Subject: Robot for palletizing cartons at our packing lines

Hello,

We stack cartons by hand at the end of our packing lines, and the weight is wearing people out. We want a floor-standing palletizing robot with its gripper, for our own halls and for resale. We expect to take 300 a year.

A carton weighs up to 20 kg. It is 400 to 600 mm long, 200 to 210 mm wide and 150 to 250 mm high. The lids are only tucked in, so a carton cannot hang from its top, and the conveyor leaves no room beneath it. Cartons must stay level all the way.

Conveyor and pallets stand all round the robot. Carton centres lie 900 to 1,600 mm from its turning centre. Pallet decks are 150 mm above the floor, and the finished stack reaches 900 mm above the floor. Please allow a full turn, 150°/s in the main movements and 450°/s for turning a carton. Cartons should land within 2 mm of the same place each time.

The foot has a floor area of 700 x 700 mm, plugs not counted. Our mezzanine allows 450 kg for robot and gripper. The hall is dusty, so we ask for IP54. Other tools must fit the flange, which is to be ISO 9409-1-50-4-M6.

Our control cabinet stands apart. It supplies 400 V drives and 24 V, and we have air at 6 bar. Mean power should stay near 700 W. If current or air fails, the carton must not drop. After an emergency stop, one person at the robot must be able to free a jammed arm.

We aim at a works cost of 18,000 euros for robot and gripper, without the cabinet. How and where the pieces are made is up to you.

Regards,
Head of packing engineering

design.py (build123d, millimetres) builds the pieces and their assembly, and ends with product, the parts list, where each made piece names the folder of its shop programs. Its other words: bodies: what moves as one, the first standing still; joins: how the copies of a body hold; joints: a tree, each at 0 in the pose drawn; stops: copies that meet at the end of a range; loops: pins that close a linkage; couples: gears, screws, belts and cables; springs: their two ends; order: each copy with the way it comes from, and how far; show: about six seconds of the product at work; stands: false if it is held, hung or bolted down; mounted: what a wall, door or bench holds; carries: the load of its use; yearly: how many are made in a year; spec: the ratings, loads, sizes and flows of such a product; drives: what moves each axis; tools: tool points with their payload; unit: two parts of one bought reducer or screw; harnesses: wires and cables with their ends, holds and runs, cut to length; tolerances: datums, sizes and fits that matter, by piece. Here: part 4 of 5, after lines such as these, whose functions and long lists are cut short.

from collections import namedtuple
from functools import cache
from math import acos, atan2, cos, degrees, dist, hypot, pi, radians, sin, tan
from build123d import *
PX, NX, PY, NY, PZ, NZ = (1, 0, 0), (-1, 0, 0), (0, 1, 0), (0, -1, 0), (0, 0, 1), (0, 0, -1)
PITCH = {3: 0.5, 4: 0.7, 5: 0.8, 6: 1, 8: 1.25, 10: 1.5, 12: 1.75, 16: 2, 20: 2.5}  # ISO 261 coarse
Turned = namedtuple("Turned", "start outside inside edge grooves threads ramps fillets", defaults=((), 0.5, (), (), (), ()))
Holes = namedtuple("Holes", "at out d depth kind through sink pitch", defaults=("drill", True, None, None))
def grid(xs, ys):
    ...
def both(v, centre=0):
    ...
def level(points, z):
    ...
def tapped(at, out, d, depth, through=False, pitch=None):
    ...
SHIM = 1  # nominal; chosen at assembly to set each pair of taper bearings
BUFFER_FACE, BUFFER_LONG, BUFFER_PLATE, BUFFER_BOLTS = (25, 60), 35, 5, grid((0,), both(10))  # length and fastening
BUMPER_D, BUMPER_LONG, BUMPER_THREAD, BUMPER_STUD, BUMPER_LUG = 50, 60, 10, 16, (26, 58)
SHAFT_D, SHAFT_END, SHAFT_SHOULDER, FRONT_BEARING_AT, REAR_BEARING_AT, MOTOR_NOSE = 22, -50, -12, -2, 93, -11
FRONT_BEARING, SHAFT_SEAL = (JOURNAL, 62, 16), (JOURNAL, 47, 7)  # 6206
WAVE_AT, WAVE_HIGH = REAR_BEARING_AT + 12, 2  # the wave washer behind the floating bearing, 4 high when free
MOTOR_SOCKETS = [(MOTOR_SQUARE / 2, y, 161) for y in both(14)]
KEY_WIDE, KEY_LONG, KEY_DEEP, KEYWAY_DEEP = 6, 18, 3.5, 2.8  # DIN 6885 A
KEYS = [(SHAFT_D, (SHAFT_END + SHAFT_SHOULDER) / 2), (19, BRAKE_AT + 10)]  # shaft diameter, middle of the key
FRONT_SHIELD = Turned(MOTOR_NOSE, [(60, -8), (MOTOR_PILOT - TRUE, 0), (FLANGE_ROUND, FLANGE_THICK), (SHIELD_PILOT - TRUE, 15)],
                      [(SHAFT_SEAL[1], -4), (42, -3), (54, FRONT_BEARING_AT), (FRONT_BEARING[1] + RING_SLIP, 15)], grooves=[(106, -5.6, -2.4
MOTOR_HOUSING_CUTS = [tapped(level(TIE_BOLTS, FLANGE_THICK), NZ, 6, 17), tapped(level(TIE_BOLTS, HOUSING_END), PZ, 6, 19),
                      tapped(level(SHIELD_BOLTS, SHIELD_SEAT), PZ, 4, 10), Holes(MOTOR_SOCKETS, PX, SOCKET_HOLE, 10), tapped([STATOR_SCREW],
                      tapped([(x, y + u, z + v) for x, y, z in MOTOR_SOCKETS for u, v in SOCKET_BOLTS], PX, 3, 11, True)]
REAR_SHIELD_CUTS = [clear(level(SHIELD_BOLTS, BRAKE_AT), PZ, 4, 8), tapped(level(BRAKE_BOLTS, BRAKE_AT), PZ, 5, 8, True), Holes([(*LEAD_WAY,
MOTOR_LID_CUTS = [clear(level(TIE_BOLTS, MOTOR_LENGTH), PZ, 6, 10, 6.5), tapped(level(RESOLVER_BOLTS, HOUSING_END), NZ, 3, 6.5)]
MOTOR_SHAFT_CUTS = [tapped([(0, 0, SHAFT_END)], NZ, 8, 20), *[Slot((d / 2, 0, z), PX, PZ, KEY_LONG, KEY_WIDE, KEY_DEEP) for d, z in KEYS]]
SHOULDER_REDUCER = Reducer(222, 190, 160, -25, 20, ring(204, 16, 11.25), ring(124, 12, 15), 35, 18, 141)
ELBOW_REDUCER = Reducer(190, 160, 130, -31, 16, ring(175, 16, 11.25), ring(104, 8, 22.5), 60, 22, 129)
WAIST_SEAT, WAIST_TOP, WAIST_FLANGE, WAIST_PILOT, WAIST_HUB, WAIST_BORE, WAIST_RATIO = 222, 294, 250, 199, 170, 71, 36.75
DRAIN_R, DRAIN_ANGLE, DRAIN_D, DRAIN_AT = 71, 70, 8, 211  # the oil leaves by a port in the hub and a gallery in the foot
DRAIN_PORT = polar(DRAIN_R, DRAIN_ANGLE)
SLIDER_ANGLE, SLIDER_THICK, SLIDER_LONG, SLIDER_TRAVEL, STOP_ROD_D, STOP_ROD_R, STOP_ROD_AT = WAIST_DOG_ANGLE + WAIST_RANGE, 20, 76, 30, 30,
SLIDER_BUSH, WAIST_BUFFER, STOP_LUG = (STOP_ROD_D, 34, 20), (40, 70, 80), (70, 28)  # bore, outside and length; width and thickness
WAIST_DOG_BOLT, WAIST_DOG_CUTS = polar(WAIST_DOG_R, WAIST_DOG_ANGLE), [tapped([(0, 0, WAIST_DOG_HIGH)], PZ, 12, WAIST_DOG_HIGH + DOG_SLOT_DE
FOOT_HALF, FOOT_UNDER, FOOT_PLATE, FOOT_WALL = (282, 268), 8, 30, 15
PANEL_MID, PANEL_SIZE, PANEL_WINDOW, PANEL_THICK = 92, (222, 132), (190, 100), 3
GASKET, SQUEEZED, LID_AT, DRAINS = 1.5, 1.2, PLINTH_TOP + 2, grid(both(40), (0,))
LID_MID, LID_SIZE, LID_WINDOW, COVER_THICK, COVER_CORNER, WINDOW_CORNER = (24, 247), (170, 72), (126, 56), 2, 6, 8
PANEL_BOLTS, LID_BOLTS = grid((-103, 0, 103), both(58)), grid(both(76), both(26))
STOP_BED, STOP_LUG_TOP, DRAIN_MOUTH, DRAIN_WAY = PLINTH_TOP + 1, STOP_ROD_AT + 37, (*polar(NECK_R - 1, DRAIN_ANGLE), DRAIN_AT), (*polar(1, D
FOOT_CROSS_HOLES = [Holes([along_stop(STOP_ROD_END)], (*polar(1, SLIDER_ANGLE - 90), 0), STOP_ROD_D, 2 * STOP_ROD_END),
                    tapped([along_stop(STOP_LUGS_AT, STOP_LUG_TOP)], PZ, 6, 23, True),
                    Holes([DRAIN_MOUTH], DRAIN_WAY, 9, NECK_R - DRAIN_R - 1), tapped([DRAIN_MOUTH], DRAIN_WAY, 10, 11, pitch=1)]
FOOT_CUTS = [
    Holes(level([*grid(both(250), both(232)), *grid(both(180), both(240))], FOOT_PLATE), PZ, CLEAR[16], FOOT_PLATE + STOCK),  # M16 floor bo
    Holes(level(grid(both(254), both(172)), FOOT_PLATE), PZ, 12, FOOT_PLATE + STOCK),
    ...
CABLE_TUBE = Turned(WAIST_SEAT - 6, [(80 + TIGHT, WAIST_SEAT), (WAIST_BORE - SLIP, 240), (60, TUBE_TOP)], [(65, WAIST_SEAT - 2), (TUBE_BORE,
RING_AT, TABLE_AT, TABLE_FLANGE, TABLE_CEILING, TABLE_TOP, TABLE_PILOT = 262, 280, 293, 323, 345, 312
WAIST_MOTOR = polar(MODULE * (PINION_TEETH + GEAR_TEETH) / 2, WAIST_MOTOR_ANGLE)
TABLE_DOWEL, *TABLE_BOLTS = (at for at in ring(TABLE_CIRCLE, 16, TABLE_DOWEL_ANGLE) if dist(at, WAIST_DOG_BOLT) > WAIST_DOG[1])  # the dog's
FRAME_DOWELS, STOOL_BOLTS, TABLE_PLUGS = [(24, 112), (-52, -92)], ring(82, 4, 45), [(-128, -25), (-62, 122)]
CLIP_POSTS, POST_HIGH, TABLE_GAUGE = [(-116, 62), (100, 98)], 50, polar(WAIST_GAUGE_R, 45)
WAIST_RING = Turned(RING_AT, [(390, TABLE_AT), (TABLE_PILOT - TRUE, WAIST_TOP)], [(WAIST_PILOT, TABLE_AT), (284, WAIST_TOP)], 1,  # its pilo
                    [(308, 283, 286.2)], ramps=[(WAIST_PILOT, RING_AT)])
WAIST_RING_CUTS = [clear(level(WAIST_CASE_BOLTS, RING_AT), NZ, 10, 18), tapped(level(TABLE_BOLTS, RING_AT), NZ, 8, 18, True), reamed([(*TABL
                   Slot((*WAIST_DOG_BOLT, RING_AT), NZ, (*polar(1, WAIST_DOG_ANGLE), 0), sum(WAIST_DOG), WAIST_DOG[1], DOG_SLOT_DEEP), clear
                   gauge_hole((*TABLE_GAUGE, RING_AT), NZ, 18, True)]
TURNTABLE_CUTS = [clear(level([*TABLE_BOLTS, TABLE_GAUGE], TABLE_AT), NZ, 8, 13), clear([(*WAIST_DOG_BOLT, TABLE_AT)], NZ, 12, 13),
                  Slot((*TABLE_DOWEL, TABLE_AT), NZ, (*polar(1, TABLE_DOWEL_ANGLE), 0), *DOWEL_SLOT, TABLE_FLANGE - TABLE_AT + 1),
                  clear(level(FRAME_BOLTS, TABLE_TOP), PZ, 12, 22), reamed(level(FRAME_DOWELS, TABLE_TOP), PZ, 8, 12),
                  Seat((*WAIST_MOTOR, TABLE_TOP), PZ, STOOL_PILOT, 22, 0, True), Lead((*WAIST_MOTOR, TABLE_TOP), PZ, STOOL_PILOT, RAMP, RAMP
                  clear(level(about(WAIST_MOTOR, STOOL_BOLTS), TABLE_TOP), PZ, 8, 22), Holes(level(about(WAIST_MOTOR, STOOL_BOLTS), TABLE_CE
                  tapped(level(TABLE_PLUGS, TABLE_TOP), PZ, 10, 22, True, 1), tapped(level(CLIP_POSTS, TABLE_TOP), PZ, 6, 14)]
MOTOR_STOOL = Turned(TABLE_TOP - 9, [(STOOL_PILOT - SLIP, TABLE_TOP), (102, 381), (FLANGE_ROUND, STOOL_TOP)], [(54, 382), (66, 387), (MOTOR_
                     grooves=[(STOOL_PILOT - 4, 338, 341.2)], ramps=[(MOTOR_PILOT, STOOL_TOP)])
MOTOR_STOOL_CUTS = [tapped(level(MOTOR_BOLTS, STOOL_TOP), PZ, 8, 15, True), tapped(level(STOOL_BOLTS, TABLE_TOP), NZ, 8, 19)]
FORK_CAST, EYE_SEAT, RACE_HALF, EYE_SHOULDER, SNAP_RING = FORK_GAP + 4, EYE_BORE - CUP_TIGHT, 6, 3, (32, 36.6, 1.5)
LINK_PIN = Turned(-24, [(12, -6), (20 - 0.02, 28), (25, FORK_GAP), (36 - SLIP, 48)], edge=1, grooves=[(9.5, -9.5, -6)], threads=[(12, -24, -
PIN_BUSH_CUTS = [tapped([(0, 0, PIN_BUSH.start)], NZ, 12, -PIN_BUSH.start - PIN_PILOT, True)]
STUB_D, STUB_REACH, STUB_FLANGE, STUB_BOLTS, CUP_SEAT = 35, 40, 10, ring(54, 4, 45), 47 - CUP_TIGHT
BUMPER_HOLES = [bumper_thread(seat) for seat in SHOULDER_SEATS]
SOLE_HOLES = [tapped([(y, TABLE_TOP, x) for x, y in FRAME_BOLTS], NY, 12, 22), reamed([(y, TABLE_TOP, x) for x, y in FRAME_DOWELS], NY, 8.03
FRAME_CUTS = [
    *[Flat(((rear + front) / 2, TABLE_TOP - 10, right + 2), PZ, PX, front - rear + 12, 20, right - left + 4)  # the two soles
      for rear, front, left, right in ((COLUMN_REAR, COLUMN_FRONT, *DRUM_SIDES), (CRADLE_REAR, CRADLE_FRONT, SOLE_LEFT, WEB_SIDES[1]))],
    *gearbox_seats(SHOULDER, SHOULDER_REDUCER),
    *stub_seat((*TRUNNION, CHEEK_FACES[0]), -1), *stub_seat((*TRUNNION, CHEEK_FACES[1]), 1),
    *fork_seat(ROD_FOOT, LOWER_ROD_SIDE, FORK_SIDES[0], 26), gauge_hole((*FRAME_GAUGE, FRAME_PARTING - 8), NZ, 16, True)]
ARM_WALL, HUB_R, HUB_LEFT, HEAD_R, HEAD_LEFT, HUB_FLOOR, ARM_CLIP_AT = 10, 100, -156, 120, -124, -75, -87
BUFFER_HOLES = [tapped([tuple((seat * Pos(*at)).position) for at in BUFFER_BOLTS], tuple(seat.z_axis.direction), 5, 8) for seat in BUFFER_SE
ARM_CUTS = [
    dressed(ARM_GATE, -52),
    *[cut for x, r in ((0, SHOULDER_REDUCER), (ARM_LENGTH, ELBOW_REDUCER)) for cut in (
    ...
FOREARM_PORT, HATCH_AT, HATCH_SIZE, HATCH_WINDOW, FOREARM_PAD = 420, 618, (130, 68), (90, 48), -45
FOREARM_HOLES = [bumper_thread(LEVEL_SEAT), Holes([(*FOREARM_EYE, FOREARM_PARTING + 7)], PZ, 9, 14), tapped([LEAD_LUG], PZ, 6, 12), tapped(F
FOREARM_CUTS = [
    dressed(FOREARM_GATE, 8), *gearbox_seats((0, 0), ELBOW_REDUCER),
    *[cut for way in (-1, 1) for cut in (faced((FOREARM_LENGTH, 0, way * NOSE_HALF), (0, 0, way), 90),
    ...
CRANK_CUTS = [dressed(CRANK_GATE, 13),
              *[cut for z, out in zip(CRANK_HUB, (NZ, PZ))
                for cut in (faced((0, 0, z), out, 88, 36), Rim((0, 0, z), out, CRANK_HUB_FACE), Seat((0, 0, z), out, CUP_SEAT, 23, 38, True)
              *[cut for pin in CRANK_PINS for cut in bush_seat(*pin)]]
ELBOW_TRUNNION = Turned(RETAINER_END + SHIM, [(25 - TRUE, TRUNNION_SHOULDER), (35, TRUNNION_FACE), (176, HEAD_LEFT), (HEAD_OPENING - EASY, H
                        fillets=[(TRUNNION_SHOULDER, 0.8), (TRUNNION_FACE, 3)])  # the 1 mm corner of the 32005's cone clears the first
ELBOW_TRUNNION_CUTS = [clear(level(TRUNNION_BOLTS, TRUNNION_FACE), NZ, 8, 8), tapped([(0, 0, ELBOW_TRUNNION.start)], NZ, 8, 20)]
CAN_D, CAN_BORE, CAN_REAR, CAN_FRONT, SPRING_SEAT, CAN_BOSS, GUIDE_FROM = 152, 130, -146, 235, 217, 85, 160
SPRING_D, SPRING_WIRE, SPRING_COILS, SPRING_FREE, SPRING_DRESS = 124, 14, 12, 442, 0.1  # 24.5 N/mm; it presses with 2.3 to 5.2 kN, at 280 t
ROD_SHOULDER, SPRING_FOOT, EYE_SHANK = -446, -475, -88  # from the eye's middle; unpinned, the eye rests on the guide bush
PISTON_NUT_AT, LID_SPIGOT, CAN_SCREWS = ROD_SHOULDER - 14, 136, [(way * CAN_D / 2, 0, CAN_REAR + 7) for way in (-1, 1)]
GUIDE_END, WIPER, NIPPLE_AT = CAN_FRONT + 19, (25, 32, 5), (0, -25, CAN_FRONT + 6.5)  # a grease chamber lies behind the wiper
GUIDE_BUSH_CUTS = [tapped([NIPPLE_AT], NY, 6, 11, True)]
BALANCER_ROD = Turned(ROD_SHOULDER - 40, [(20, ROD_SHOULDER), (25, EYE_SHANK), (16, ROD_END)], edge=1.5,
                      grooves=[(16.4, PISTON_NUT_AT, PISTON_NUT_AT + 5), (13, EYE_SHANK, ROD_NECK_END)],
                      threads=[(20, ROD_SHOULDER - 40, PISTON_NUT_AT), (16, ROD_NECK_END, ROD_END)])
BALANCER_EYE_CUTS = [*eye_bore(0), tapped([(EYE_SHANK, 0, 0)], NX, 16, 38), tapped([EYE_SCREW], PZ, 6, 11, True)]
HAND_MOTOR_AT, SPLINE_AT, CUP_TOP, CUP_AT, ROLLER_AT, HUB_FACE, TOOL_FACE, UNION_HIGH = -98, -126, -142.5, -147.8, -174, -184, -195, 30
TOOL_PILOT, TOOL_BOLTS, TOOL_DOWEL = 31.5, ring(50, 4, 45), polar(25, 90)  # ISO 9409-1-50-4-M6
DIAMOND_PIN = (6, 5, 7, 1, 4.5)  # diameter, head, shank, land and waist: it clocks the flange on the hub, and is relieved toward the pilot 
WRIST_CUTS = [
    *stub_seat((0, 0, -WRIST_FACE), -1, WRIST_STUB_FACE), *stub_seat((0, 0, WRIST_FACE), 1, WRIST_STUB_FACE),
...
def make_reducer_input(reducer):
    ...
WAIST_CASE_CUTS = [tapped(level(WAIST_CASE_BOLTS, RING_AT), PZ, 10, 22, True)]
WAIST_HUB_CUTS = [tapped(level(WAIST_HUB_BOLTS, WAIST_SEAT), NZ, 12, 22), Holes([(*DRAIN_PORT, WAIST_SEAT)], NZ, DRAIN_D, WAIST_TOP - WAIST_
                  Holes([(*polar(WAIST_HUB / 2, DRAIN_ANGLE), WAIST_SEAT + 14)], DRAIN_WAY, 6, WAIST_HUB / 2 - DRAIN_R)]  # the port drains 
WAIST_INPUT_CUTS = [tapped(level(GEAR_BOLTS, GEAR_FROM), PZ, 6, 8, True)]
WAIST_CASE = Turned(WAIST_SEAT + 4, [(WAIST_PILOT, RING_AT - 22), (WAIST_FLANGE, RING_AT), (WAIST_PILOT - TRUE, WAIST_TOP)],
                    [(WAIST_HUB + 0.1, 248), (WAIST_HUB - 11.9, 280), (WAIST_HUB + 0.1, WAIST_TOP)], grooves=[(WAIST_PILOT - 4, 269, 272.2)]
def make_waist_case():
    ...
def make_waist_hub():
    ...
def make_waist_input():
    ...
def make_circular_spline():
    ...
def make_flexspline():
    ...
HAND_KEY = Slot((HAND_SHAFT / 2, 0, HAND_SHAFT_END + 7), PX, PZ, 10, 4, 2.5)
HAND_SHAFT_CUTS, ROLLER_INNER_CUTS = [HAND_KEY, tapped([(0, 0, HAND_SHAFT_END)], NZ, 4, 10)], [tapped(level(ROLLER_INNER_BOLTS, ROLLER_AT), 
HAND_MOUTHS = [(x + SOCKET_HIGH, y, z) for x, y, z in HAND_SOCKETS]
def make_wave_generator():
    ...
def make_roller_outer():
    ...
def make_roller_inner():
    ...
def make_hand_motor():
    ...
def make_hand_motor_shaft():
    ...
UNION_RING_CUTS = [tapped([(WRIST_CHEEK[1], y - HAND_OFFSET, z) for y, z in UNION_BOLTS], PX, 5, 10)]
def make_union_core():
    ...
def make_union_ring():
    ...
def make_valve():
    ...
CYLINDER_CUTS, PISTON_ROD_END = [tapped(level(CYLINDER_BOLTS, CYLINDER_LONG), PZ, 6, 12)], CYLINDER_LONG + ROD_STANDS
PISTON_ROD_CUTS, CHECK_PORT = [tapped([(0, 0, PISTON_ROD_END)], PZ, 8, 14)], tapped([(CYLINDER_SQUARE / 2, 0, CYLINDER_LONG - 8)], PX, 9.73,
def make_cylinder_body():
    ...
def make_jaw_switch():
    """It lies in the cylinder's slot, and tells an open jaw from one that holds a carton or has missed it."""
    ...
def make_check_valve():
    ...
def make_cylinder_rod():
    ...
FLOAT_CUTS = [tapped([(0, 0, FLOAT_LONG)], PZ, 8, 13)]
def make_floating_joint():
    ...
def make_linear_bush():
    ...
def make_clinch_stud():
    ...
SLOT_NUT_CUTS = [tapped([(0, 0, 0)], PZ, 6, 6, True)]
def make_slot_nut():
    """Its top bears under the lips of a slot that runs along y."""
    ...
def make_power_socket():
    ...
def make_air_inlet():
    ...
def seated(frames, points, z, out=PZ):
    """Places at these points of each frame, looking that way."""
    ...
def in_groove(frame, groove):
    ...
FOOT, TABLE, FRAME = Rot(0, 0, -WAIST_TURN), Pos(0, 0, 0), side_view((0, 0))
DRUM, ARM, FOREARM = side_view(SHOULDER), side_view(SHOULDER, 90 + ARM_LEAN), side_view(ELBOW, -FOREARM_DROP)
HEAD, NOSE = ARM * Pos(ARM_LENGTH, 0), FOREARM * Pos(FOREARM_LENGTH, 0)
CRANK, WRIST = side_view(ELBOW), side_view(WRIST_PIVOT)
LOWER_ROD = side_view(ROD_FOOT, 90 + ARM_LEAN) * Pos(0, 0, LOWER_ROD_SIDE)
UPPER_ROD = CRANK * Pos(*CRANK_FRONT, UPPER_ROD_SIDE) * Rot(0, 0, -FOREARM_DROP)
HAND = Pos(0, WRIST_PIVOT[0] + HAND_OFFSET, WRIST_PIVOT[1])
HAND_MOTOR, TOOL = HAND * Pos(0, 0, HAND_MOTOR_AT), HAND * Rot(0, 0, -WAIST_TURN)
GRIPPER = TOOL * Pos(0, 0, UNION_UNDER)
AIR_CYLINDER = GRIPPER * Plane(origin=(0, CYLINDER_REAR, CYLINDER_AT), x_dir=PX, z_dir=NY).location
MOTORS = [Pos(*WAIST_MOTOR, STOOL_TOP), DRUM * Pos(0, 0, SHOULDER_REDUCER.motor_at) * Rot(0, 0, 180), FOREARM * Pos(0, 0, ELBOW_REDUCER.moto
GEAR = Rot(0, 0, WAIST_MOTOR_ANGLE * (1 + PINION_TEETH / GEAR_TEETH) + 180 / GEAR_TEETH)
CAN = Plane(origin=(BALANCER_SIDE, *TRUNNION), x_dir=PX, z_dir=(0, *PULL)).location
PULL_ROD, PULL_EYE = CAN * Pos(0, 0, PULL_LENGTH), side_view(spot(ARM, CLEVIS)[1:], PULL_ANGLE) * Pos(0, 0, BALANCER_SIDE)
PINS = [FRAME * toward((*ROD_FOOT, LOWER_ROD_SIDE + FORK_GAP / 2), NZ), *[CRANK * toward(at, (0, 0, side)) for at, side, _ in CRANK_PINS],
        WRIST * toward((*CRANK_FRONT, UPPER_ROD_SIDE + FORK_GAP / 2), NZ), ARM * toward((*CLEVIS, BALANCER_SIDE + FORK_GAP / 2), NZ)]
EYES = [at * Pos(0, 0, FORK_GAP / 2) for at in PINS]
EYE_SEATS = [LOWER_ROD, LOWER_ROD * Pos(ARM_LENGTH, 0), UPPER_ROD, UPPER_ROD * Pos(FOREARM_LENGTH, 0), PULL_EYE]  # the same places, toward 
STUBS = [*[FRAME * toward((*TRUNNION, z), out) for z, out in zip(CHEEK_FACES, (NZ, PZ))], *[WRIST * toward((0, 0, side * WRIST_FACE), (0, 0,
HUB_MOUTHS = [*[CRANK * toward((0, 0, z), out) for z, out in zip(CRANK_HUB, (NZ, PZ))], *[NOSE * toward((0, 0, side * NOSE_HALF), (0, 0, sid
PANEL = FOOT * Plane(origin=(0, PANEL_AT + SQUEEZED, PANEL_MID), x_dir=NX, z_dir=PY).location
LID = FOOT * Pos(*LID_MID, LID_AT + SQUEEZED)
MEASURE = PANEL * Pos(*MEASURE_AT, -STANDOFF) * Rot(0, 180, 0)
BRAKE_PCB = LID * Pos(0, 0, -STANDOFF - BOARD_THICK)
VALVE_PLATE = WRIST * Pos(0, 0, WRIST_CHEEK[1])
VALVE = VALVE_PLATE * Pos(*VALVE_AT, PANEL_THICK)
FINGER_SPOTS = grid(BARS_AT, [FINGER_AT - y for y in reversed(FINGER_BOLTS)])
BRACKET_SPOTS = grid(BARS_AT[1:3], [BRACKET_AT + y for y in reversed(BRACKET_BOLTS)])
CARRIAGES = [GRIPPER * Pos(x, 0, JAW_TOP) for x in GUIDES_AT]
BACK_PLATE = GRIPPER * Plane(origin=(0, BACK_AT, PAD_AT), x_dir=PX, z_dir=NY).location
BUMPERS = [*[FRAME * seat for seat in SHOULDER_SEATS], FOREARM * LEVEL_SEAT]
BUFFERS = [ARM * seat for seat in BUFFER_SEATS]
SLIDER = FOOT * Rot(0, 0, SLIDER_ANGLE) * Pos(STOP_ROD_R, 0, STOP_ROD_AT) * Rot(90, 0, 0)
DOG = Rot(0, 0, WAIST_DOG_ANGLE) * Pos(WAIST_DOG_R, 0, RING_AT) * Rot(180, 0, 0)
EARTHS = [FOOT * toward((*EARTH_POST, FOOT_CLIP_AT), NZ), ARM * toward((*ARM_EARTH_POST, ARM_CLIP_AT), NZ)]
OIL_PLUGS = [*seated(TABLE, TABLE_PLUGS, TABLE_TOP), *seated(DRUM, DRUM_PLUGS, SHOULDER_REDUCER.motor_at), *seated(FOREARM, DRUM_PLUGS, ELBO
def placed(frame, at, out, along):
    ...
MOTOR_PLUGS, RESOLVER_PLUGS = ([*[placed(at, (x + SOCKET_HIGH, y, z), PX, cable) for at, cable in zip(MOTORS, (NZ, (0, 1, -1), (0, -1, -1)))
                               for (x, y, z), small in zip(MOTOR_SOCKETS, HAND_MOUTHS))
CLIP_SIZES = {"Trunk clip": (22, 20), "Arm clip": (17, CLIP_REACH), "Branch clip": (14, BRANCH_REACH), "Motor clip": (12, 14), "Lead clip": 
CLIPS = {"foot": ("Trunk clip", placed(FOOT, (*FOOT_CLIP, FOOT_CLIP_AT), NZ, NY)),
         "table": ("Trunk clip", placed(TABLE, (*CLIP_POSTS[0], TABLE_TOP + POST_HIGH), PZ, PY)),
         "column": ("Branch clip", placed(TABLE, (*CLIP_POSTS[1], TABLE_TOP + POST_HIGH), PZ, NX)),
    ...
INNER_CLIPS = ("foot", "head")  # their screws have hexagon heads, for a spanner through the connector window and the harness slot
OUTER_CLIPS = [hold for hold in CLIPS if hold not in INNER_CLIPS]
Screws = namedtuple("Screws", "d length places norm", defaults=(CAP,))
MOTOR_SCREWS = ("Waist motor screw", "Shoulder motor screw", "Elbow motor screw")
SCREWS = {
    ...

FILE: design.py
    "Lid screw": Screws(5, 10, seated(LID, LID_BOLTS, COVER_THICK), BUTTON),
    "Socket screw": Screws(4, 12, seated(PANEL * Pos(*POWER_SOCKET), POWER_BOLTS, PANEL_THICK + 4)),
    "Standoff screw": Screws(3, 6, [*seated(PANEL * Pos(*MEASURE_AT), MEASURE_BOLTS, PANEL_THICK), *seated(LID, BRAKE_BOARD_BOLTS, COVER_THICK)], BUTTON),
    "Board screw": Screws(3, 6, [*seated(MEASURE, MEASURE_BOLTS, BOARD_THICK), *seated(BRAKE_PCB, BRAKE_BOARD_BOLTS, 0, NZ)], BUTTON),
    "Earth screw": Screws(6, 12, [at * Pos(0, 0, LOCK_WASHER) for at in EARTHS], HEXAGON),
    "Inner clip screw": Screws(6, 12, [CLIPS[hold][1] * Pos(0, 0, CLIP_THICK) for hold in INNER_CLIPS], HEXAGON),
    "Clip screw": Screws(6, 12, [CLIPS[hold][1] * Pos(0, 0, CLIP_THICK) for hold in OUTER_CLIPS])}


def screws(name):
    d, length, places, norm = SCREWS[name]
    return [at * make_screw(d, length, norm) for at in places]


def clips(name):
    return [at * make_clip(*CLIP_SIZES[name]) for kind, at in CLIPS.values() if kind == name]


if __name__ == "__main__":
    assembly = Compound(children=[
        FOOT * make_foot(),  # Foot-1
        FOOT * Pos(0, 0, FOOT_UNDER - COVER_THICK) * make_bottom_cover(),  # Bottom cover-1
        PANEL * make_connector_plate(),  # Connector plate-1
        PANEL * Pos(0, 0, -GASKET) * make_connector_gasket(),  # Connector gasket-1
        PANEL * Pos(*POWER_SOCKET, PANEL_THICK) * make_power_socket(),  # Power socket-1
        *[at * make_hexagon(4, 7, 3.2) for at in seated(PANEL * Pos(*POWER_SOCKET), POWER_BOLTS, 0, NZ)],  # Socket nut

        PANEL * Pos(*SIGNAL_SOCKET, PANEL_THICK) * make_socket(),  # Signal socket-1
        PANEL * Pos(*SIGNAL_SOCKET, -4) * make_hexagon(16, 19, 4),  # Signal socket nut-1
        PANEL * Pos(*AIR_INLET, PANEL_THICK) * make_air_inlet(),  # Air inlet-1
        PANEL * Pos(*AIR_INLET, -4) * make_hexagon(14, 17, 4),  # Air inlet nut-1
        MEASURE * make_measurement_board(),  # Measurement board-1
        LID * make_button_lid(),  # Button lid-1
        LID * Pos(0, 0, -GASKET) * make_button_membrane(),  # Button membrane-1
        BRAKE_PCB * make_brake_release_board(),  # Brake release board-1
        *[at * make_hexagon(3, 5.5, STANDOFF) for at in seated(PANEL * Pos(*MEASURE_AT), MEASURE_BOLTS, 0, NZ) + seated(LID, BRAKE_BOARD_BOLTS, 0, NZ)],  # Standoff
        *[at * make_lock_washer() for at in EARTHS],  # Earth lock washer
        FOOT * make_cable_tube(),  # Cable tube-1
        FOOT * make_tube_liner(),  # Tube liner-1
        FOOT * make_tube_cap(),  # Tube cap-1
        FOOT * Pos(*DRAIN_PORT, WAIST_SEAT - 1) * make_o_ring(DRAIN_D),  # Drain O ring-1
        FOOT * toward(DRAIN_MOUTH, DRAIN_WAY) * Pos(0, 0, -0.5) * make_screw(10, 8, SET),  # Drain plug-1
        SLIDER * make_stop_rod(),  # Stop rod-1
        SLIDER * make_stop_slider(),  # Stop slider-1
        *[SLIDER * toward((0, 0, v), (0, 0, -v)) * make_slider_bush() for v in both(SLIDER_LONG / 2)],  # Slider bush
        *[SLIDER * toward((0, 0, v), (0, 0, v)) * make_buffer(*WAIST_BUFFER) for v in both(SLIDER_THICK / 2)],  # Waist buffer
        DOG * make_waist_dog(),  # Waist dog-1
        in_groove(FOOT, CABLE_TUBE.grooves[0]) * make_o_ring(CABLE_TUBE.grooves[0][0]),  # Tube O ring-1
        FOOT * make_waist_hub(),  # Waist reducer hub-1
        TABLE * make_waist_case(),  # Waist reducer case-1
        GEAR * make_waist_input(),  # Waist reducer input-1
        in_groove(TABLE, WAIST_CASE.grooves[0]) * make_o_ring(WAIST_CASE.grooves[0][0]),  # Waist case O ring-1
        TABLE * make_waist_ring(),  # Waist ring-1
        in_groove(TABLE, WAIST_RING.grooves[0]) * make_o_ring(WAIST_RING.grooves[0][0]),  # Turntable O ring-1
        GEAR * make_centre_gear(),  # Centre gear-1
        TABLE * make_turntable(),  # Turntable-1
        Pos(0, 0, TABLE_CEILING) * make_open_ring(70, 90, 10, False),  # Gear bearing inner-1
        Pos(0, 0, TABLE_CEILING) * make_open_ring(70, 90, 10, True),  # Gear bearing outer-1
        toward((0, 0, TABLE_TOP), NZ) * make_lip_seal(60, 80, 8),  # Tube seal-1
        *[Pos(*at) * make_dowel() for at in [(*TABLE_DOWEL, TABLE_AT - 13), *level(FRAME_DOWELS, TABLE_TOP - 12)]],  # Dowel
        Pos(*WAIST_MOTOR) * make_motor_stool(),  # Motor stool-1
        in_groove(Pos(*WAIST_MOTOR), MOTOR_STOOL.grooves[0]) * make_o_ring(MOTOR_STOOL.grooves[0][0]),  # Stool O ring-1
        MOTORS[0] * make_waist_pinion(),  # Waist pinion-1
        MOTORS[0] * make_pinion_cap(),  # Pinion cap-1
        FRAME * make_turning_frame(),  # Turning frame-1
        *[at * make_flat_buffer() for at in BUFFERS],  # Buffer
        *[at * make_bumper() for at in BUMPERS],  # Bumper
        *[at * make_oil_plug() for at in OIL_PLUGS],  # Oil plug
        *[at * make_hexagon(6, 13, POST_HIGH, 12) for at in seated(TABLE, CLIP_POSTS, TABLE_TOP)],  # Clip post
        *[at * make_front_shield() for at in MOTORS],  # Front shield
        *[at * make_motor_housing() for at in MOTORS],  # Motor housing
        *[at * make_rear_shield() for at in MOTORS],  # Rear shield
        *[at * make_motor_lid() for at in MOTORS],  # Motor lid
        *[at * make_motor_shaft() for at in MOTORS],  # Motor shaft
        *[at * make_stator_stack() for at in MOTORS],  # Stator
        *[at * make_stator_windings() for at in MOTORS],  # Stator windings
        *[at * make_rotor() for at in MOTORS],  # Rotor
        *[at * Pos(0, 0, FRONT_BEARING_AT) * make_open_ring(*FRONT_BEARING, False) for at in MOTORS],  # Front bearing inner
        *[at * Pos(0, 0, FRONT_BEARING_AT) * make_open_ring(*FRONT_BEARING, True) for at in MOTORS],  # Front bearing outer
        *[at * Pos(0, 0, REAR_BEARING_AT) * make_ball_ring(20, 42, 12, False) for at in MOTORS],  # Rear bearing inner
        *[at * Pos(0, 0, REAR_BEARING_AT) * make_ball_ring(20, 42, 12, True) for at in MOTORS],  # Rear bearing outer
        *[at * Pos(0, 0, WAVE_AT) * make_wave_washer() for at in MOTORS],  # Wave washer
        *[at * toward((0, 0, MOTOR_NOSE + SHAFT_SEAL[2]), NZ) * make_lip_seal(*SHAFT_SEAL) for at in MOTORS],  # Shaft seal
        *[in_groove(at, FRONT_SHIELD.grooves[0]) * make_o_ring(FRONT_SHIELD.grooves[0][0]) for at in MOTORS],  # Motor O ring
        *[placed(at, (d / 2 - KEY_DEEP, 0, z), PX, PZ) * make_key() for at in MOTORS for d, z in KEYS],  # Key
        *[at * make_brake_body() for at in MOTORS],  # Brake
        *[at * make_brake_disc() for at in MOTORS],  # Brake disc
        *[at * make_resolver_stator() for at in MOTORS],  # Resolver stator
        *[at * make_resolver_rotor() for at in MOTORS],  # Resolver rotor
        *[at * toward(MOTOR_SOCKETS[0], PX) * make_m17_socket() for at in MOTORS],  # Motor power socket
        *[at * toward(MOTOR_SOCKETS[1], PX) * make_resolver_socket() for at in MOTORS],  # Resolver socket
        *[at * make_m17_plug() for at in MOTOR_PLUGS[:3]],  # Motor plug
        MOTOR_PLUGS[3] * make_plug(),  # Hand motor plug-1
        *[at * make_plug() for at in RESOLVER_PLUGS],  # Resolver plug
        DRUM * make_reducer_case(SHOULDER_REDUCER),  # Shoulder reducer case-1
        ARM * make_reducer_hub(SHOULDER_REDUCER),  # Shoulder reducer hub-1
        MOTORS[1] * Pos(0, 0, -SHOULDER_REDUCER.motor_at) * make_reducer_input(SHOULDER_REDUCER),  # Shoulder reducer input-1
        in_groove(DRUM, case_groove(SHOULDER_REDUCER)) * make_o_ring(case_groove(SHOULDER_REDUCER)[0]),  # Shoulder O ring-1
        ARM * make_lower_arm(),  # Lower arm-1
        ARM * Pos(0, 0, HUB_LEFT - COVER_THICK) * make_hub_cover(),  # Hub cover-1
        FOREARM * make_reducer_case(ELBOW_REDUCER),  # Elbow reducer case-1
        HEAD * make_reducer_hub(ELBOW_REDUCER),  # Elbow reducer hub-1
        MOTORS[2] * Pos(0, 0, -ELBOW_REDUCER.motor_at) * make_reducer_input(ELBOW_REDUCER),  # Elbow reducer input-1
        in_groove(FOREARM, case_groove(ELBOW_REDUCER)) * make_o_ring(case_groove(ELBOW_REDUCER)[0]),  # Elbow O ring-1
        FOREARM * make_forearm(),  # Forearm-1
        FOREARM * Pos(HATCH_AT, 0, FOREARM_PAD - COVER_THICK) * make_forearm_cover(),  # Forearm cover-1
        HEAD * make_elbow_trunnion(),  # Elbow trunnion-1
        HEAD * make_retainer(),  # Retainer-1
        HEAD * Pos(0, 0, ELBOW_TRUNNION.start - SHIM) * make_washer(*CRANK_SHIM),  # Crank shim-1
        CRANK * make_bell_crank(),  # Bell crank-1
        LOWER_ROD * make_lower_rod(),  # Lower rod-1
        UPPER_ROD * make_upper_rod(),  # Upper rod-1
        *[at * Pos(0, 0, -23) * make_taper_ring(True) for at in HUB_MOUTHS],  # Taper bearing cup
        *[at * Pos(0, 0, -23) * make_taper_ring(False) for at in HUB_MOUTHS],  # Taper bearing cone
        *[at * Rot(180, 0, 0) * make_lip_seal(35, 47, 7) for at in HUB_MOUTHS],  # Pivot seal
        *[at * make_stub_pin() for at in STUBS],  # Stub pin
        *[at * Pos(0, 0, -STUB_REACH - SHIM) * make_washer(*WRIST_SHIM) for at in STUBS[2:]],  # Wrist shim
        *[at * make_link_pin() for at in PINS],  # Link pin
        *[at * make_pin_collar() for at in PINS],  # Pin collar
        *[at * make_pin_bush() for at in PINS[1:4]],  # Pin bush
        *[at * make_spherical_ring(False) for at in EYES],  # Eye bearing ball
        *[at * make_spherical_ring(True) for at in EYES],  # Eye bearing race
        *[at * Pos(0, 0, RACE_HALF) * make_snap_ring() for at in EYE_SEATS],  # Snap ring
        *[at * Rot(flip, 0, 0) * make_eye_ring() for at in EYES for flip in (0, 180)],  # Eye ring
        CAN * make_balancer_can(),  # Balancer can-1
        CAN * make_balancer_lid(),  # Balancer lid-1
        CAN * make_guide_bush(),  # Guide bush-1
        CAN * Pos(0, 0, GUIDE_END - WIPER[2]) * make_lip_seal(*WIPER),  # Wiper-1
        CAN * toward(NIPPLE_AT, NY) * make_grease_nipple(),  # Grease nipple-1
        *[CAN * toward((side * CAN_BOSS, 0, 0), (side, 0, 0)) * make_trunnion_bush() for side in (-1, 1)],  # Trunnion bush
        PULL_ROD * make_balancer_rod(),  # Balancer rod-1
        PULL_ROD * make_balancer_piston(),  # Balancer piston-1
        PULL_ROD * toward((0, 0, PISTON_NUT_AT), NZ) * make_lock_nut(20, 30, 18, 24),  # Piston nut-1
        PULL_ROD * Pos(0, 0, SPRING_FOOT - SPRING_DRESS) * make_balancer_spring(),  # Balancer spring-1
        PULL_EYE * make_balancer_eye(),  # Balancer eye-1
        WRIST * make_wrist(),  # Wrist-1
        HAND * make_wrist_cartridge(),  # Wrist cartridge-1
        HAND_MOTOR * make_hand_motor(),  # Hand motor-1
        HAND_MOTOR * make_hand_motor_shaft(),  # Hand motor shaft-1
        HAND * make_circular_spline(),  # Circular spline-1
        TOOL * make_flexspline(),  # Flexspline-1
        HAND * make_wave_generator(),  # Wave generator-1
        placed(HAND_MOTOR, HAND_KEY.at, PX, PZ) * Pos(0, 0, -HAND_KEY.depth) * make_key(HAND_KEY.length, HAND_KEY.width),  # Generator key-1
        HAND * toward((0, 0, SPLINE_AT), NZ) * make_washer(*END_WASHER),  # Generator washer-1
        TOOL * Pos(0, 0, CUP_TOP) * make_cup_ring(),  # Cup ring-1
        TOOL * make_output_hub(),  # Output hub-1
        HAND * make_seal_carrier(),  # Seal carrier-1
        HAND * Pos(0, 0, CARRIER_TOP - FLANGE_SEAL[2]) * make_lip_seal(*FLANGE_SEAL),  # Flange seal-1
        in_groove(HAND, SEAL_CARRIER.grooves[0]) * make_o_ring(SEAL_CARRIER.grooves[0][0]),  # Carrier O ring-1
        HAND * make_roller_outer(),  # Flange bearing outer-1
        TOOL * make_roller_inner(),  # Flange bearing inner-1
        TOOL * make_tool_flange(),  # Tool flange-1
        TOOL * Pos(*TOOL_DOWEL, HUB_FACE) * make_diamond_pin(),  # Flange dowel-1
        TOOL * make_union_core(),  # Rotary union core-1
        HAND * make_union_ring(),  # Rotary union ring-1
        VALVE_PLATE * make_valve_plate(),  # Valve plate-1
        VALVE * make_valve(),  # Valve-1
        GRIPPER * make_gripper_plate(),  # Gripper plate-1
        *[GRIPPER * Rot(0, 0, turn) * Pos(0, RAIL_AT, FRAME_MID) * make_gripper_rail() for turn in (0, 180)],  # Gripper rail
        *[GRIPPER * Pos(x, 0, FRAME_MID) * Rot(0, 0, 90) * make_cross_bar() for x in BARS_AT],  # Cross bar
        *[GRIPPER * Pos(x, 0, FRAME_MID) * Rot(0, 0, 90) * make_guide_shaft() for x in GUIDES_AT],  # Guide shaft
        *[GRIPPER * Pos(*at, -PLATE_THICK - SLOT_LIP) * make_slot_nut() for at in PLATE_BOLTS],  # Slot nut
        *[GRIPPER * Pos(*at, FRAME_UNDER + SLOT_LIP) * Rot(0, 180, 0) * make_slot_nut() for at in FINGER_SPOTS + BRACKET_SPOTS],  # Slot nut
        CLIPS["bar"][1] * Pos(0, 0, -SLOT_LIP) * make_slot_nut(),  # Slot nut
        *[GRIPPER * Pos(x, FINGER_AT, FRAME_UNDER) * Rot(0, 0, 180) * make_finger() for x in BARS_AT],  # Finger
        BACK_PLATE * make_back_plate(),  # Back plate-1
        *[at * make_clinch_stud() for at in seated(BACK_PLATE, grid(BARS_AT, BACK_STUDS), BACK_THICK, NZ)],  # Clinch stud
        *[at * make_lock_nut(6, 10, 5.2, 7) for at in seated(BACK_PLATE, grid(BARS_AT, BACK_STUDS), -FINGER_THICK, NZ)],  # Back plate nut
        *[at * make_jaw_carriage() for at in CARRIAGES],  # Jaw carriage
        *[at * toward((0, y, BUSH_HIGH), into) * make_linear_bush() for at in CARRIAGES for y, into in zip(CARRIAGE_ENDS, (PY, NY))],  # Linear bush
        GRIPPER * Pos(0, JAW_AT, JAW_TOP) * make_clamp_jaw(),  # Clamp jaw-1
        *[placed(GRIPPER, (0, y, PAD_AT), out, PZ) * make_jaw_pad() for y, out in ((JAW_AT + JAW_THICK, PY), (BACK_AT - BACK_THICK, NY))],  # Jaw pad
        GRIPPER * Pos(0, BRACKET_AT, FRAME_UNDER) * make_cylinder_bracket(),  # Cylinder bracket-1
        AIR_CYLINDER * make_cylinder_body(),  # Air cylinder-1
        AIR_CYLINDER * make_cylinder_rod(),  # Air cylinder rod-1
        AIR_CYLINDER * Pos(0, 0, PISTON_ROD_END) * make_floating_joint(),  # Floating joint-1
        AIR_CYLINDER * make_jaw_switch(),  # Jaw switch-1
        AIR_CYLINDER * make_check_valve(),  # Check valve-1
        *clips("Trunk clip"),  # Trunk clip
        *clips("Arm clip"),  # Arm clip
        *clips("Branch clip"),  # Branch clip
        *clips("Motor clip"),  # Motor clip
        *clips("Lead clip"),  # Lead clip
        *clips("Cable clip"),  # Cable clip
        *screws("Front tie screw"),  # Front tie screw
        *screws("Rear tie screw"),  # Rear tie screw
        *screws("Shield screw"),  # Shield screw
        *screws("Brake screw"),  # Brake screw
        *screws("Resolver screw"),  # Resolver screw
        *screws("Stator screw"),  # Stator screw
        *screws("Motor socket screw"),  # Motor socket screw
        *screws("Waist motor screw"),  # Waist motor screw
        *screws("Shoulder motor screw"),  # Shoulder motor screw
        *screws("Elbow motor screw"),  # Elbow motor screw
        *screws("Pinion screw"),  # Pinion screw
        *screws("Shoulder input screw"),  # Shoulder input screw
        *screws("Elbow input screw"),  # Elbow input screw
        *screws("Waist hub screw"),  # Waist hub screw
        *screws("Waist case screw"),  # Waist case screw
        *screws("Dog screw"),  # Dog screw
        *screws("Stop rod screw"),  # Stop rod screw
        *screws("Gear screw"),  # Gear screw
        *screws("Turntable screw"),  # Turntable screw
        *screws("Frame screw"),  # Frame screw
        *screws("Stool screw"),  # Stool screw
        *screws("Case screw"),  # Case screw
        *screws("Shoulder hub screw"),  # Shoulder hub screw
        *screws("Elbow hub screw"),  # Elbow hub screw
        *screws("Buffer screw"),  # Buffer screw
        *screws("Trunnion screw"),  # Trunnion screw
        *screws("Retainer screw"),  # Retainer screw
        *screws("Stub screw"),  # Stub screw
        *screws("Balancer lid screw"),  # Balancer lid screw
        *screws("Eye screw"),  # Eye screw
        *screws("Cartridge screw"),  # Cartridge screw
        *screws("Roller screw"),  # Roller screw
        *screws("Flange screw"),  # Flange screw
        *screws("Spline screw"),  # Spline screw
        *screws("Cup screw"),  # Cup screw
        *screws("Generator screw"),  # Generator screw
        *screws("Hand motor screw"),  # Hand motor screw
        *screws("Valve plate screw"),  # Valve plate screw
        *screws("Valve screw"),  # Valve screw
        *screws("Tool screw"),  # Tool screw
        *screws("Plate screw"),  # Plate screw
        *screws("Rail screw"),  # Rail screw
        *screws("Finger screw"),  # Finger screw
        *screws("Bracket screw"),  # Bracket screw
        *screws("Cylinder screw"),  # Cylinder screw
        *screws("Jaw screw"),  # Jaw screw
        *screws("Piston rod screw"),  # Piston rod screw
        *screws("Hub cover screw"),  # Hub cover screw
        *screws("Forearm cover screw"),  # Forearm cover screw
        *screws("Bottom screw"),  # Bottom screw
        *screws("Panel screw"),  # Panel screw
        *screws("Lid screw"),  # Lid screw
        *screws("Socket screw"),  # Socket screw
        *screws("Standoff screw"),  # Standoff screw
        *screws("Board screw"),  # Board screw
        *screws("Earth screw"),  # Earth screw
        *screws("Inner clip screw"),  # Inner clip screw
        *screws("Clip screw"),  # Clip screw
    ])


# ================================================================ list of pieces
ORANGE = "#dc6c08 paint"


def threads(cuts):
    """The threads of a list of cuts, or of a turned piece."""
    if isinstance(cuts, Turned):
        return [{"male": True, "d": d, "pitch": PITCH[d], "from": [0, 0, z0], "to": [0, 0, z1]} for d, z0, z1 in cuts.threads]
    return [{"male": False, "d": cut.d, "pitch": cut.pitch, "from": list(at), "to": [p - cut.depth * o for p, o in zip(at, cut.out)]}
            for cut in cuts if isinstance(cut, Holes) and cut.kind == "tap" for at in cut.at]


def axial_thread(male, d, pitch, z, start=0):
    return [{"male": male, "d": d, "pitch": pitch, "from": [0, 0, start], "to": [0, 0, z]}]


def bought(name, material, finish, grams, tapping=(), **words):
    return {"bought": name, "material": material, "finish": finish, "grams": grams, **({"threads": tapping} if tapping else {}), **words}


IRON, DUCTILE, CAST_ALLOY, ALLOY, SECTION, SHEET_ALLOY = "cast iron", "ductile iron", "aluminium A356", "aluminium 6061-T6", "aluminium 6063-T6", "aluminium 5052-H32"
C45, TOUGH, GEAR_STEEL, SHAFTING, SHEET = "steel C45", "alloy steel 42CrMo4", "case-hardening steel 16MnCr5", "hardened shaft steel", "steel DC01"

MADE = {
    "Foot": (DUCTILE, ORANGE, FOOT_CUTS + FOOT_CROSS_HOLES), "Bottom cover": (SHEET, "zinc steel"), "Connector plate": (SHEET, ORANGE), "Connector gasket": ("rubber NBR", "black rubber"),
    "Button lid": (SHEET, ORANGE), "Button membrane": ("rubber NBR", "black rubber"), "Measurement board": ("FR4", "green"), "Brake release board": ("FR4", "green"),
    "Cable tube": (C45, "steel"), "Tube liner": ("acetal (POM)", "black plastic"),
    "Waist ring": (IRON, ORANGE, WAIST_RING_CUTS), "Turntable": (IRON, ORANGE, TURNTABLE_CUTS), "Motor stool": (IRON, ORANGE, MOTOR_STOOL_CUTS),
    "Centre gear": (GEAR_STEEL, "steel"), "Waist pinion": (GEAR_STEEL, "steel"), "Pinion cap": (C45, "steel"), "Turning frame": (DUCTILE, ORANGE, FRAME_CUTS + SOLE_HOLES + BUMPER_HOLES),
    "Front shield": (ALLOY, ORANGE), "Motor housing": (SECTION, ORANGE, MOTOR_HOUSING_CUTS), "Rear shield": (C45, "steel", REAR_SHIELD_CUTS),
    "Retainer": (C45, "blackened steel"), "Motor lid": (ALLOY, ORANGE, MOTOR_LID_CUTS), "Motor shaft": (TOUGH, "steel", MOTOR_SHAFT_CUTS),
    "Lower arm": (DUCTILE, ORANGE, ARM_CUTS + BUFFER_HOLES), "Hub cover": (SHEET, ORANGE), "Forearm": (CAST_ALLOY, ORANGE, FOREARM_CUTS + FOREARM_HOLES), "Forearm cover": (SHEET, ORANGE),
    "Elbow trunnion": (TOUGH, ORANGE, ELBOW_TRUNNION_CUTS), "Bell crank": (CAST_ALLOY, ORANGE, CRANK_CUTS), "Lower rod": (DUCTILE, ORANGE), "Upper rod": (CAST_ALLOY, ORANGE),
    "Stub pin": (TOUGH, ORANGE), "Link pin": (TOUGH, "blackened steel", LINK_PIN), "Pin collar": (C45, "steel"), "Eye ring": ("acetal (POM)", "black plastic"),
    "Balancer can": (DUCTILE, ORANGE), "Balancer lid": (ALLOY, ORANGE), "Guide bush": ("phosphor bronze", "bronze", GUIDE_BUSH_CUTS), "Balancer rod": (TOUGH, "chrome", BALANCER_ROD),
    "Balancer piston": (C45, "steel"), "Balancer spring": ("spring steel", "blackened steel"), "Balancer eye": (C45, ORANGE, BALANCER_EYE_CUTS),
    "Wrist": (CAST_ALLOY, ORANGE, WRIST_CUTS), "Wrist cartridge": (ALLOY, ORANGE, CARTRIDGE_CUTS), "Tool flange": (TOUGH, "blackened steel", TOOL_FLANGE_CUTS),
    "Output hub": (TOUGH, "blackened steel", OUTPUT_HUB_CUTS), "Cup ring": (C45, "steel"), "Valve plate": (SHEET, ORANGE, VALVE_PLATE_CUTS), "Gripper plate": (ALLOY, "aluminium", GRIPPER_PLATE_CUTS),
    "Gripper rail": (SECTION, "black anodised aluminium"), "Cross bar": (SECTION, "black anodised aluminium", BAR_CUTS), "Guide shaft": (SHAFTING, "steel", BAR_CUTS),
    "Finger": (SHEET_ALLOY, "aluminium"), "Clamp jaw": (SHEET_ALLOY, "aluminium"), "Cylinder bracket": (SHEET_ALLOY, "aluminium"),
    "Jaw pad": ("rubber NR", "black rubber"), "Back plate": (SHEET_ALLOY, "aluminium"),
    "Waist dog": (C45, ORANGE, WAIST_DOG_CUTS), "Stop slider": (TOUGH, "blackened steel"), "Stop rod": (TOUGH, "chrome"), "Pin bush": (TOUGH, "blackened steel", PIN_BUSH_CUTS),
    "Seal carrier": (ALLOY, "aluminium"), "Jaw carriage": (ALLOY, "black anodised aluminium", CARRIAGE_CUTS)}

SERVO = "frameless servo motor 115 x 60, 9.7 N m, 29 N m peak, 3600 rpm, 400 V 6 A, with thermistor"
BRAKE = "spring-applied brake 8 N m, 24 V 25 W, bore 19"
RESOLVER = "hollow-shaft resolver size 15, bore 12"
WAIST_UNIT = "hollow cycloidal reducer, 36.75 to 1, 980 N m, with main bearings and output seal"
SHOULDER_UNIT = "cycloidal reducer, 141 to 1, 1225 N m, with main bearings and output seal"
ELBOW_UNIT = "cycloidal reducer, 129 to 1, 784 N m, with main bearings and output seal"
WAVE_UNIT = "strain wave reducer, cup component set 25, 50 to 1, 39 N m, keyed bore 11 without set screws"
HAND_SERVO = "AC servo motor 400 W 400 V, 1.27 N m, 4500 rpm, with keyed 11 mm shaft, shaft seal, 24 V brake and resolver"
ROLLER_UNIT = "bolted crossed roller bearing 55 x 120 x 15, sealed, static 29.5 kN"
UNION_UNIT = "rotary union for ISO 9409-1-50-4-M6 flange, two air passages with 4 mm fittings, and a four-way slip ring 60 V 1 A with M8 sockets"
CYLINDER_UNIT = "compact air cylinder 40 x 50, inside thread M8, with a 4 mm tee and a two-point position sensor 24 V"
TAPER_UNIT, EYE_UNIT, THIN_UNIT = "taper roller bearing 32005, 25 x 47 x 15", "spherical plain bearing GE 20, 20 x 35 x 16, maintenance-free", "ball bearing 6814, 70 x 90 x 10"
FRONT_UNIT = "ball bearing 6206, {} x {} x {}, greased and shielded".format(*FRONT_BEARING)
PAINTED_OVER = ("Turntable screw", "Dog screw", "Stub screw", *MOTOR_SCREWS, "Rear tie screw", "Case screw", "Trunnion screw", "Balancer lid screw", "Stator screw")
MOUTH_THREAD = threads([tapped([(0, 0, SOCKET_HIGH)], PZ, 12, SOCKET_DEEP, pitch=1)])
BOUGHT = {
    "Stator": bought(SERVO, "laminated silicon steel", "steel", 2700), "Stator windings": bought(SERVO, "copper, potted", "copper", 420),
    "Rotor": bought(SERVO, "steel with neodymium magnets", "nickel", 1380),
    "Brake": bought(BRAKE, "mild steel S235", "zinc steel", 1400), "Brake disc": bought(BRAKE, "steel hub, lined disc", "black", 144),
    "Resolver stator": bought(RESOLVER, "steel", "steel", 75), "Resolver rotor": bought(RESOLVER, "steel", "copper", 22),
    "Front bearing inner": bought(FRONT_UNIT, "bearing steel", "steel", 110), "Front bearing outer": bought(FRONT_UNIT, "bearing steel", "steel", 90),
    "Rear bearing inner": {"bought": "BEARING 6004"}, "Rear bearing outer": {"bought": "BEARING 6004"},
    "Wave washer": bought("wave spring washer for bearing 6004, 41.6 x 35 x 0.5, 75 N", "spring steel", "steel", 1.6, flexible=True),
    "Key": bought("parallel key DIN6885 A 6 x 6 x 18, steel C45", C45, "steel", 5), "Generator key": bought("parallel key DIN6885 A 4 x 4 x 10, steel C45", C45, "steel", 1.1),
    "Generator washer": bought("large or penny washer M4, 16 x 1.2, zinc steel", "steel", "zinc steel", 1.8),
    **{name: bought("shim ring {} x {} x {}, steel, DIN 988".format(*size), "steel", "steel", grams) for name, size, grams in (("Wrist shim", WRIST_SHIM, 3.7), ("Crank shim", CRANK_SHIM, 0.8))},
    "Motor plug": bought("angled power plug M17, 6 pins and earth, 630 V 14 A, screened, outlet set in steps of 45 degrees", "brass and PA66", "black plastic", 55,
                         threads([tapped([(0, 0, 1)], NZ, 17, M17_THREAD, pitch=1)])),
    "Hand motor plug": bought("angled plug M12 power M-coded, 5 pins and earth, 630 V 8 A, screened, outlet set in steps of 45 degrees", "brass and PA66", "black plastic", 25,
                              axial_thread(True, 12, 1, -PLUG_THREAD)),
    "Resolver plug": bought("angled plug M12 A, 8 pins, 30 V 2 A, screened, outlet set in steps of 45 degrees", "brass and PA66", "black plastic", 23, axial_thread(True, 12, 1, -PLUG_THREAD)),
    "Motor power socket": bought("square-flange socket M17 with gasket, 6 pins and earth, 630 V 14 A, earth pin bonded to the shell", "brass", "nickel", 36,
                                 axial_thread(True, 17, 1, SOCKET_HIGH, M17_HIGH)),
    "Resolver socket": bought("square-flange socket M12 A with gasket, 8 pins, 30 V 2 A", "brass", "nickel", 26, MOUTH_THREAD),
    "Waist reducer hub": bought(WAIST_UNIT, "alloy steel", "steel", 9500, threads(WAIST_HUB_CUTS)),
    "Waist reducer case": bought(WAIST_UNIT, "alloy steel", "grey steel", 7800, threads(WAIST_CASE_CUTS)),
    "Waist reducer input": bought(WAIST_UNIT, "alloy steel", "steel", 1550, threads(WAIST_INPUT_CUTS)),
    "Shoulder reducer case": bought(SHOULDER_UNIT, "alloy steel", ORANGE, 5200), "Shoulder reducer input": bought(SHOULDER_UNIT, "alloy steel", "steel", 200),
    "Shoulder reducer hub": bought(SHOULDER_UNIT, "alloy steel", "steel", 8700, threads(hub_threads(SHOULDER_REDUCER))),
    "Elbow reducer case": bought(ELBOW_UNIT, "alloy steel", ORANGE, 3800), "Elbow reducer input": bought(ELBOW_UNIT, "alloy steel", "steel", 400),
    "Elbow reducer hub": bought(ELBOW_UNIT, "alloy steel", "steel", 5500, threads(hub_threads(ELBOW_REDUCER))),
    "Circular spline": bought(WAVE_UNIT, IRON, "grey steel", 210), "Flexspline": bought(WAVE_UNIT, "alloy steel", "steel", 84), "Wave generator": bought(WAVE_UNIT, "bearing steel", "steel", 126),
    "Hand motor": bought(HAND_SERVO, "aluminium", ORANGE, 1600, threads([tapped(HAND_MOUTHS, PX, 12, SOCKET_DEEP, pitch=1)])),
    "Hand motor shaft": bought(HAND_SERVO, "steel", "steel", 110, threads(HAND_SHAFT_CUTS)),
    "Flange bearing outer": bought(ROLLER_UNIT, "bearing steel", "steel", 631), "Flange bearing inner": bought(ROLLER_UNIT, "bearing steel", "steel", 369, threads(ROLLER_INNER_CUTS)),
    "Gear bearing inner": bought(THIN_UNIT, "bearing steel", "steel", 50), "Gear bearing outer": bought(THIN_UNIT, "bearing steel", "steel", 85),
    "Taper bearing cup": bought(TAPER_UNIT, "bearing steel", "steel", 38), "Taper bearing cone": bought(TAPER_UNIT, "bearing steel", "steel", 75),
    "Eye bearing ball": bought(EYE_UNIT, "bearing steel", "steel", 35), "Eye bearing race": bought(EYE_UNIT, "bearing steel", "steel", 30),
    "Trunnion bush": bought("flanged composite bush 25 x 28 x 16", "steel, bronze and PTFE", "bronze", 17),
    "Shaft seal": bought("rotary shaft seal {} x {} x {}, type A, nbr".format(*SHAFT_SEAL), "rubber NBR", "black rubber", 15),
    "Flange seal": bought("rotary shaft seal {} x {} x {}, type A, nbr".format(*FLANGE_SEAL), "rubber NBR", "black rubber", 27),
    "Pivot seal": bought("rotary shaft seal 35 x 47 x 7, type A, nbr", "rubber NBR", "black rubber", 12),
    "Tube seal": bought("rotary shaft seal 60 x 80 x 8, type A, nbr", "rubber NBR", "black rubber", 35),
    **{name: {"bought": f"ORING {groove[0]}x{O_CORD}"} for name, groove in (
        ("Tube O ring", CABLE_TUBE.grooves[0]), ("Waist case O ring", WAIST_CASE.grooves[0]), ("Turntable O ring", WAIST_RING.grooves[0]), ("Carrier O ring", SEAL_CARRIER.grooves[0]),
        ("Stool O ring", MOTOR_STOOL.grooves[0]), ("Motor O ring", FRONT_SHIELD.grooves[0]), ("Shoulder O ring", case_groove(SHOULDER_REDUCER)), ("Elbow O ring", case_groove(ELBOW_REDUCER)))},
    "Oil plug": bought("screw plug DIN908 M10x1, steel, hexagon socket 5, with bonded seal", "mild steel S235", "zinc steel", 7, axial_thread(True, 10, 1, -8)),
    "Drain O ring": {"bought": f"ORING {DRAIN_D}x{O_CORD}"},
    "Flange dowel": bought("diamond locating pin, head {0} g6 x {1}, shank {0} p6 x {2}, hardened steel".format(*DIAMOND_PIN), "tool steel O1", "steel", 2.3),
    "Drain plug": bought("taper screw plug DIN906 M10x1, steel, hexagon socket 5", "mild steel S235", "zinc steel", 4, axial_thread(True, 10, 1, -8)),
    "Buffer": bought("polyurethane block buffer {} x {} x {}, 95 Shore A, on a steel plate for two M5".format(*BUFFER_FACE, BUFFER_LONG), "polyurethane rubber", "grey rubber", 105),
    "Waist buffer": bought("polyurethane spring buffer {} x {} x {}, 92 Shore A".format(*WAIST_BUFFER), "polyurethane rubber", "grey rubber", 258),
    "Bumper": bought(f"polyurethane buffer {BUMPER_D} x {BUMPER_LONG}, 92 Shore A, on a steel disc with stud M{BUMPER_THREAD}", "polyurethane rubber", "grey rubber", 180,
                     axial_thread(True, BUMPER_THREAD, PITCH[BUMPER_THREAD], -BUMPER_STUD)),
    "Slider bush": bought("plain composite bush {} x {} x {}".format(*SLIDER_BUSH), "steel, bronze and PTFE", "bronze", 30),
    "Tube cap": bought("star-slit cable grommet cap for 52 mm tube", "rubber NBR", "black rubber", 9),
    "Snap ring": bought("snap ring SB 35 for bores, 1.5 thick", "spring steel", "blackened steel", 2.7, flexible=True),
    "Wiper": bought("metal-cased rod wiper {} x {} x {}, nbr".format(*WIPER), "rubber NBR", "black rubber", 4),
    "Grease nipple": bought("grease nipple DIN71412 A M6", "mild steel S235", "zinc steel", 3, axial_thread(True, 6, 1, -5.5)),
    "Dowel": {"bought": "ISO2338 8x24"}, "Piston nut": {"bought": "ISO7040 M20"}, "Socket nut": {"bought": "ISO4032 M4"},
    "Earth lock washer": bought("serrated lock washer DIN6798 A 6.4, which bites through the paint", "spring steel", "zinc steel", 0.4),
    "Rotary union core": bought(UNION_UNIT, "aluminium", "aluminium", 380), "Rotary union ring": bought(UNION_UNIT, "aluminium", "black anodised aluminium", 290, threads(UNION_RING_CUTS)),
    "Valve": bought("pneumatic solenoid valve 5/2, 24 V DC 2.5 W, with fittings, silencer, suppressor and M8 socket", "aluminium", "black plastic", 140),
    "Air cylinder": bought(CYLINDER_UNIT, "aluminium", "aluminium", 520, threads([*CYLINDER_CUTS, CHECK_PORT])), "Jaw switch": bought(CYLINDER_UNIT, "PA6", "black plastic", 6),
    "Check valve": bought("pilot-operated check valve G1/8, 10 bar, with 4 mm fittings", "aluminium", "nickel", 21, [{**thread, "male": True} for thread in threads([CHECK_PORT._replace(depth=5.5)])]),
    "Air cylinder rod": bought(CYLINDER_UNIT, "stainless steel", "stainless steel", 120, threads(PISTON_ROD_CUTS)),
    "Floating joint": bought("floating joint M8 for a compact cylinder of 40, 0.75 mm off centre and 5 degrees, 1300 N in tension", "steel", "zinc steel", 150,
                             axial_thread(True, 8, PITCH[8], -FLOAT_STUD) + threads(FLOAT_CUTS)),
    "Linear bush": bought("linear ball bush {} x {} x {}, sealed, 880 N, static 1370 N".format(*LINEAR_BUSH), "bearing steel", "steel", 87),
    "Clinch stud": bought(f"flush-head clinch stud M6 x {STUD_LONG}", "steel", "zinc steel", 5, axial_thread(True, 6, 1, STUD_LONG, BACK_THICK)), "Back plate nut": {"bought": "ISO7040 M6"},
    "Slot nut": bought("slot nut M6 for 8 mm slot", "steel", "zinc steel", 10, threads(SLOT_NUT_CUTS)),
    "Power socket": bought("heavy-duty panel socket size 16 B, 32 crimp pins and earth, 500 V 16 A, 6 kV surge", "aluminium", "grey paint", 260),
    "Signal socket": bought("panel socket M12 A, 12 pins, 30 V 1.5 A", "brass", "nickel", 18, axial_thread(True, 16, 1.5, -SOCKET_THREAD) + MOUTH_THREAD),
    "Signal socket nut": bought("panel nut M16 x 1.5", "brass", "nickel", 4, axial_thread(False, 16, 1.5, 4)),
    "Air inlet": bought("push-in bulkhead union, 6 mm tube, M14 x 1", "brass", "nickel", 28, axial_thread(True, 14, 1, -12)),
    "Air inlet nut": bought("panel nut M14 x 1", "brass", "nickel", 3, axial_thread(False, 14, 1, 4)),
    "Standoff": bought("hexagon standoff M3 x 10, tapped through", "brass", "nickel", 2, axial_thread(False, 3, 0.5, STANDOFF)),
    "Clip post": bought("hexagon standoff M6 x 50, male and female, 13 across flats", "steel", "zinc steel", 56,
                        axial_thread(True, 6, 1, -12) + threads([tapped([(0, 0, POST_HIGH)], PZ, 6, 14)])),
    **{name: bought(f"P-clip {bundle} mm, rubber-lined steel, M6", "zinc steel", "zinc steel", 13 if bundle > 4 else 5) for name, (bundle, _) in CLIP_SIZES.items()},
    **{name: {"bought": f"{screw.norm} M{screw.d}x{screw.length}", **({"finish": ORANGE} if name in PAINTED_OVER else {})}
       for name, screw in SCREWS.items()}}


def nth(k, *names):
    return [f"{name}-{k}" for name in names]


def some(name, first, last):
    return [f"{name}-{k}" for k in range(first, last + 1)]


def share(name, k=1, sets=1):
    """The k-th of so many equal sets of the screws of that name."""
    count = len(SCREWS[name].places) // sets
    return some(name, (k - 1) * count + 1, k * count)


def every(*names):
    return [copy for name in names for copy in share(name)]


# ================================================================ bodies and joins
def motor_case(k):
    return [*nth(k, "Front shield", "Motor housing", "Rear shield", "Motor lid", "Stator", "Stator windings", "Front bearing outer", "Rear bearing outer",
                 "Wave washer", "Shaft seal", "Motor O ring", "Brake", "Resolver stator", "Motor power socket", "Resolver socket", "Motor plug", "Resolver plug", "Stator screw"),
            *[copy for name in ("Front tie screw", "Rear tie screw", "Shield screw", "Brake screw", "Resolver screw", "Motor socket screw") for copy in share(name, k, 3)],
            *share(MOTOR_SCREWS[k - 1])]


def motor_rotor(k):
    return nth(k, "Motor shaft", "Rotor", "Front bearing inner", "Rear bearing inner", "Brake disc", "Resolver rotor") + some("Key", 2 * k - 1, 2 * k)


def clip_parts(*holds):
    """The clip and the screw of each of these holds."""
    kinds = [kind for kind, _ in CLIPS.values()]
    screw = dict(zip((*INNER_CLIPS, *OUTER_CLIPS), every("Inner clip screw", "Clip screw")))
    return [copy for k, (hold, kind) in enumerate(zip(CLIPS, kinds), 1) if hold in holds for copy in (f"{kind}-{kinds[:k].count(kind)}", screw[hold])]


def pin_parts(k):
    return nth(k, "Link pin", "Pin collar", "Eye bearing ball")


def eye_parts(k):
    return nth(k, "Eye bearing race", "Snap ring") + some("Eye ring", 2 * k - 1, 2 * k)


BODIES = {
    "foot": ["Foot-1"], "stop slider": ["Stop slider-1", *some("Slider bush", 1, 2), *some("Waist buffer", 1, 2)],
    "frame": [*nth(1, "Turning frame", "Turntable", "Waist ring", "Waist reducer case", "Waist case O ring", "Turntable O ring", "Gear bearing outer", "Tube seal", "Motor stool",
                   "Stool O ring", "Shoulder reducer case", "Shoulder O ring", "Waist dog"), *clip_parts("table", "column"), *some("Clip post", 1, 2), *some("Dowel", 1, 3),
              *some("Bumper", 1, 2), *some("Oil plug", 1, 4), *some("Stub pin", 1, 2), *share("Stub screw", 1, 2), *share("Case screw", 1, 2), *pin_parts(1),
              *every("Turntable screw", "Waist case screw", "Frame screw", "Stool screw", "Dog screw"), *motor_case(1), *motor_case(2)],
    "centre gear": [*nth(1, "Centre gear", "Waist reducer input", "Gear bearing inner"), *every("Gear screw")],
    "waist rotor": [*motor_rotor(1), *nth(1, "Waist pinion", "Pinion cap", "Pinion screw")],
    "shoulder rotor": [*motor_rotor(2), *nth(1, "Shoulder reducer input", "Shoulder input screw")],
    "lower arm": [*nth(1, "Lower arm", "Shoulder reducer hub", "Elbow reducer hub", "Hub cover", "Elbow trunnion", "Retainer", "Crank shim"), *some("Taper bearing cone", 1, 2), *pin_parts(5),
                  *some("Buffer", 1, 2), *nth(2, "Earth screw", "Earth lock washer"), *clip_parts("hub", "head"),
                  *every("Shoulder hub screw", "Elbow hub screw", "Hub cover screw", "Buffer screw", "Trunnion screw", "Retainer screw")],
    "elbow rotor": [*motor_rotor(3), *nth(1, "Elbow reducer input", "Elbow input screw")],
    "forearm": [*nth(1, "Forearm", "Forearm cover", "Elbow reducer case", "Elbow O ring"), *clip_parts("forearm", "lug", "hatch"), *some("Oil plug", 5, 6), "Bumper-3",
                *some("Taper bearing cup", 3, 4), *some("Pivot seal", 3, 4), *share("Case screw", 2, 2), *every("Forearm cover screw"), *motor_case(3)],
    "bell crank": ["Bell crank-1", *some("Taper bearing cup", 1, 2), *some("Pivot seal", 1, 2), *some("Pin bush", 1, 2), *pin_parts(2), *pin_parts(3)],
    "lower rod": ["Lower rod-1", *eye_parts(1), *eye_parts(2)],
    "upper rod": ["Upper rod-1", *eye_parts(3), *eye_parts(4)],
    "balancer": [*nth(1, "Balancer can", "Balancer lid", "Guide bush", "Wiper", "Grease nipple", "Balancer spring"), *some("Trunnion bush", 1, 2), *every("Balancer lid screw")],
    "balancer rod": [*nth(1, "Balancer rod", "Balancer piston", "Piston nut", "Balancer eye", "Eye screw"), *eye_parts(5)],
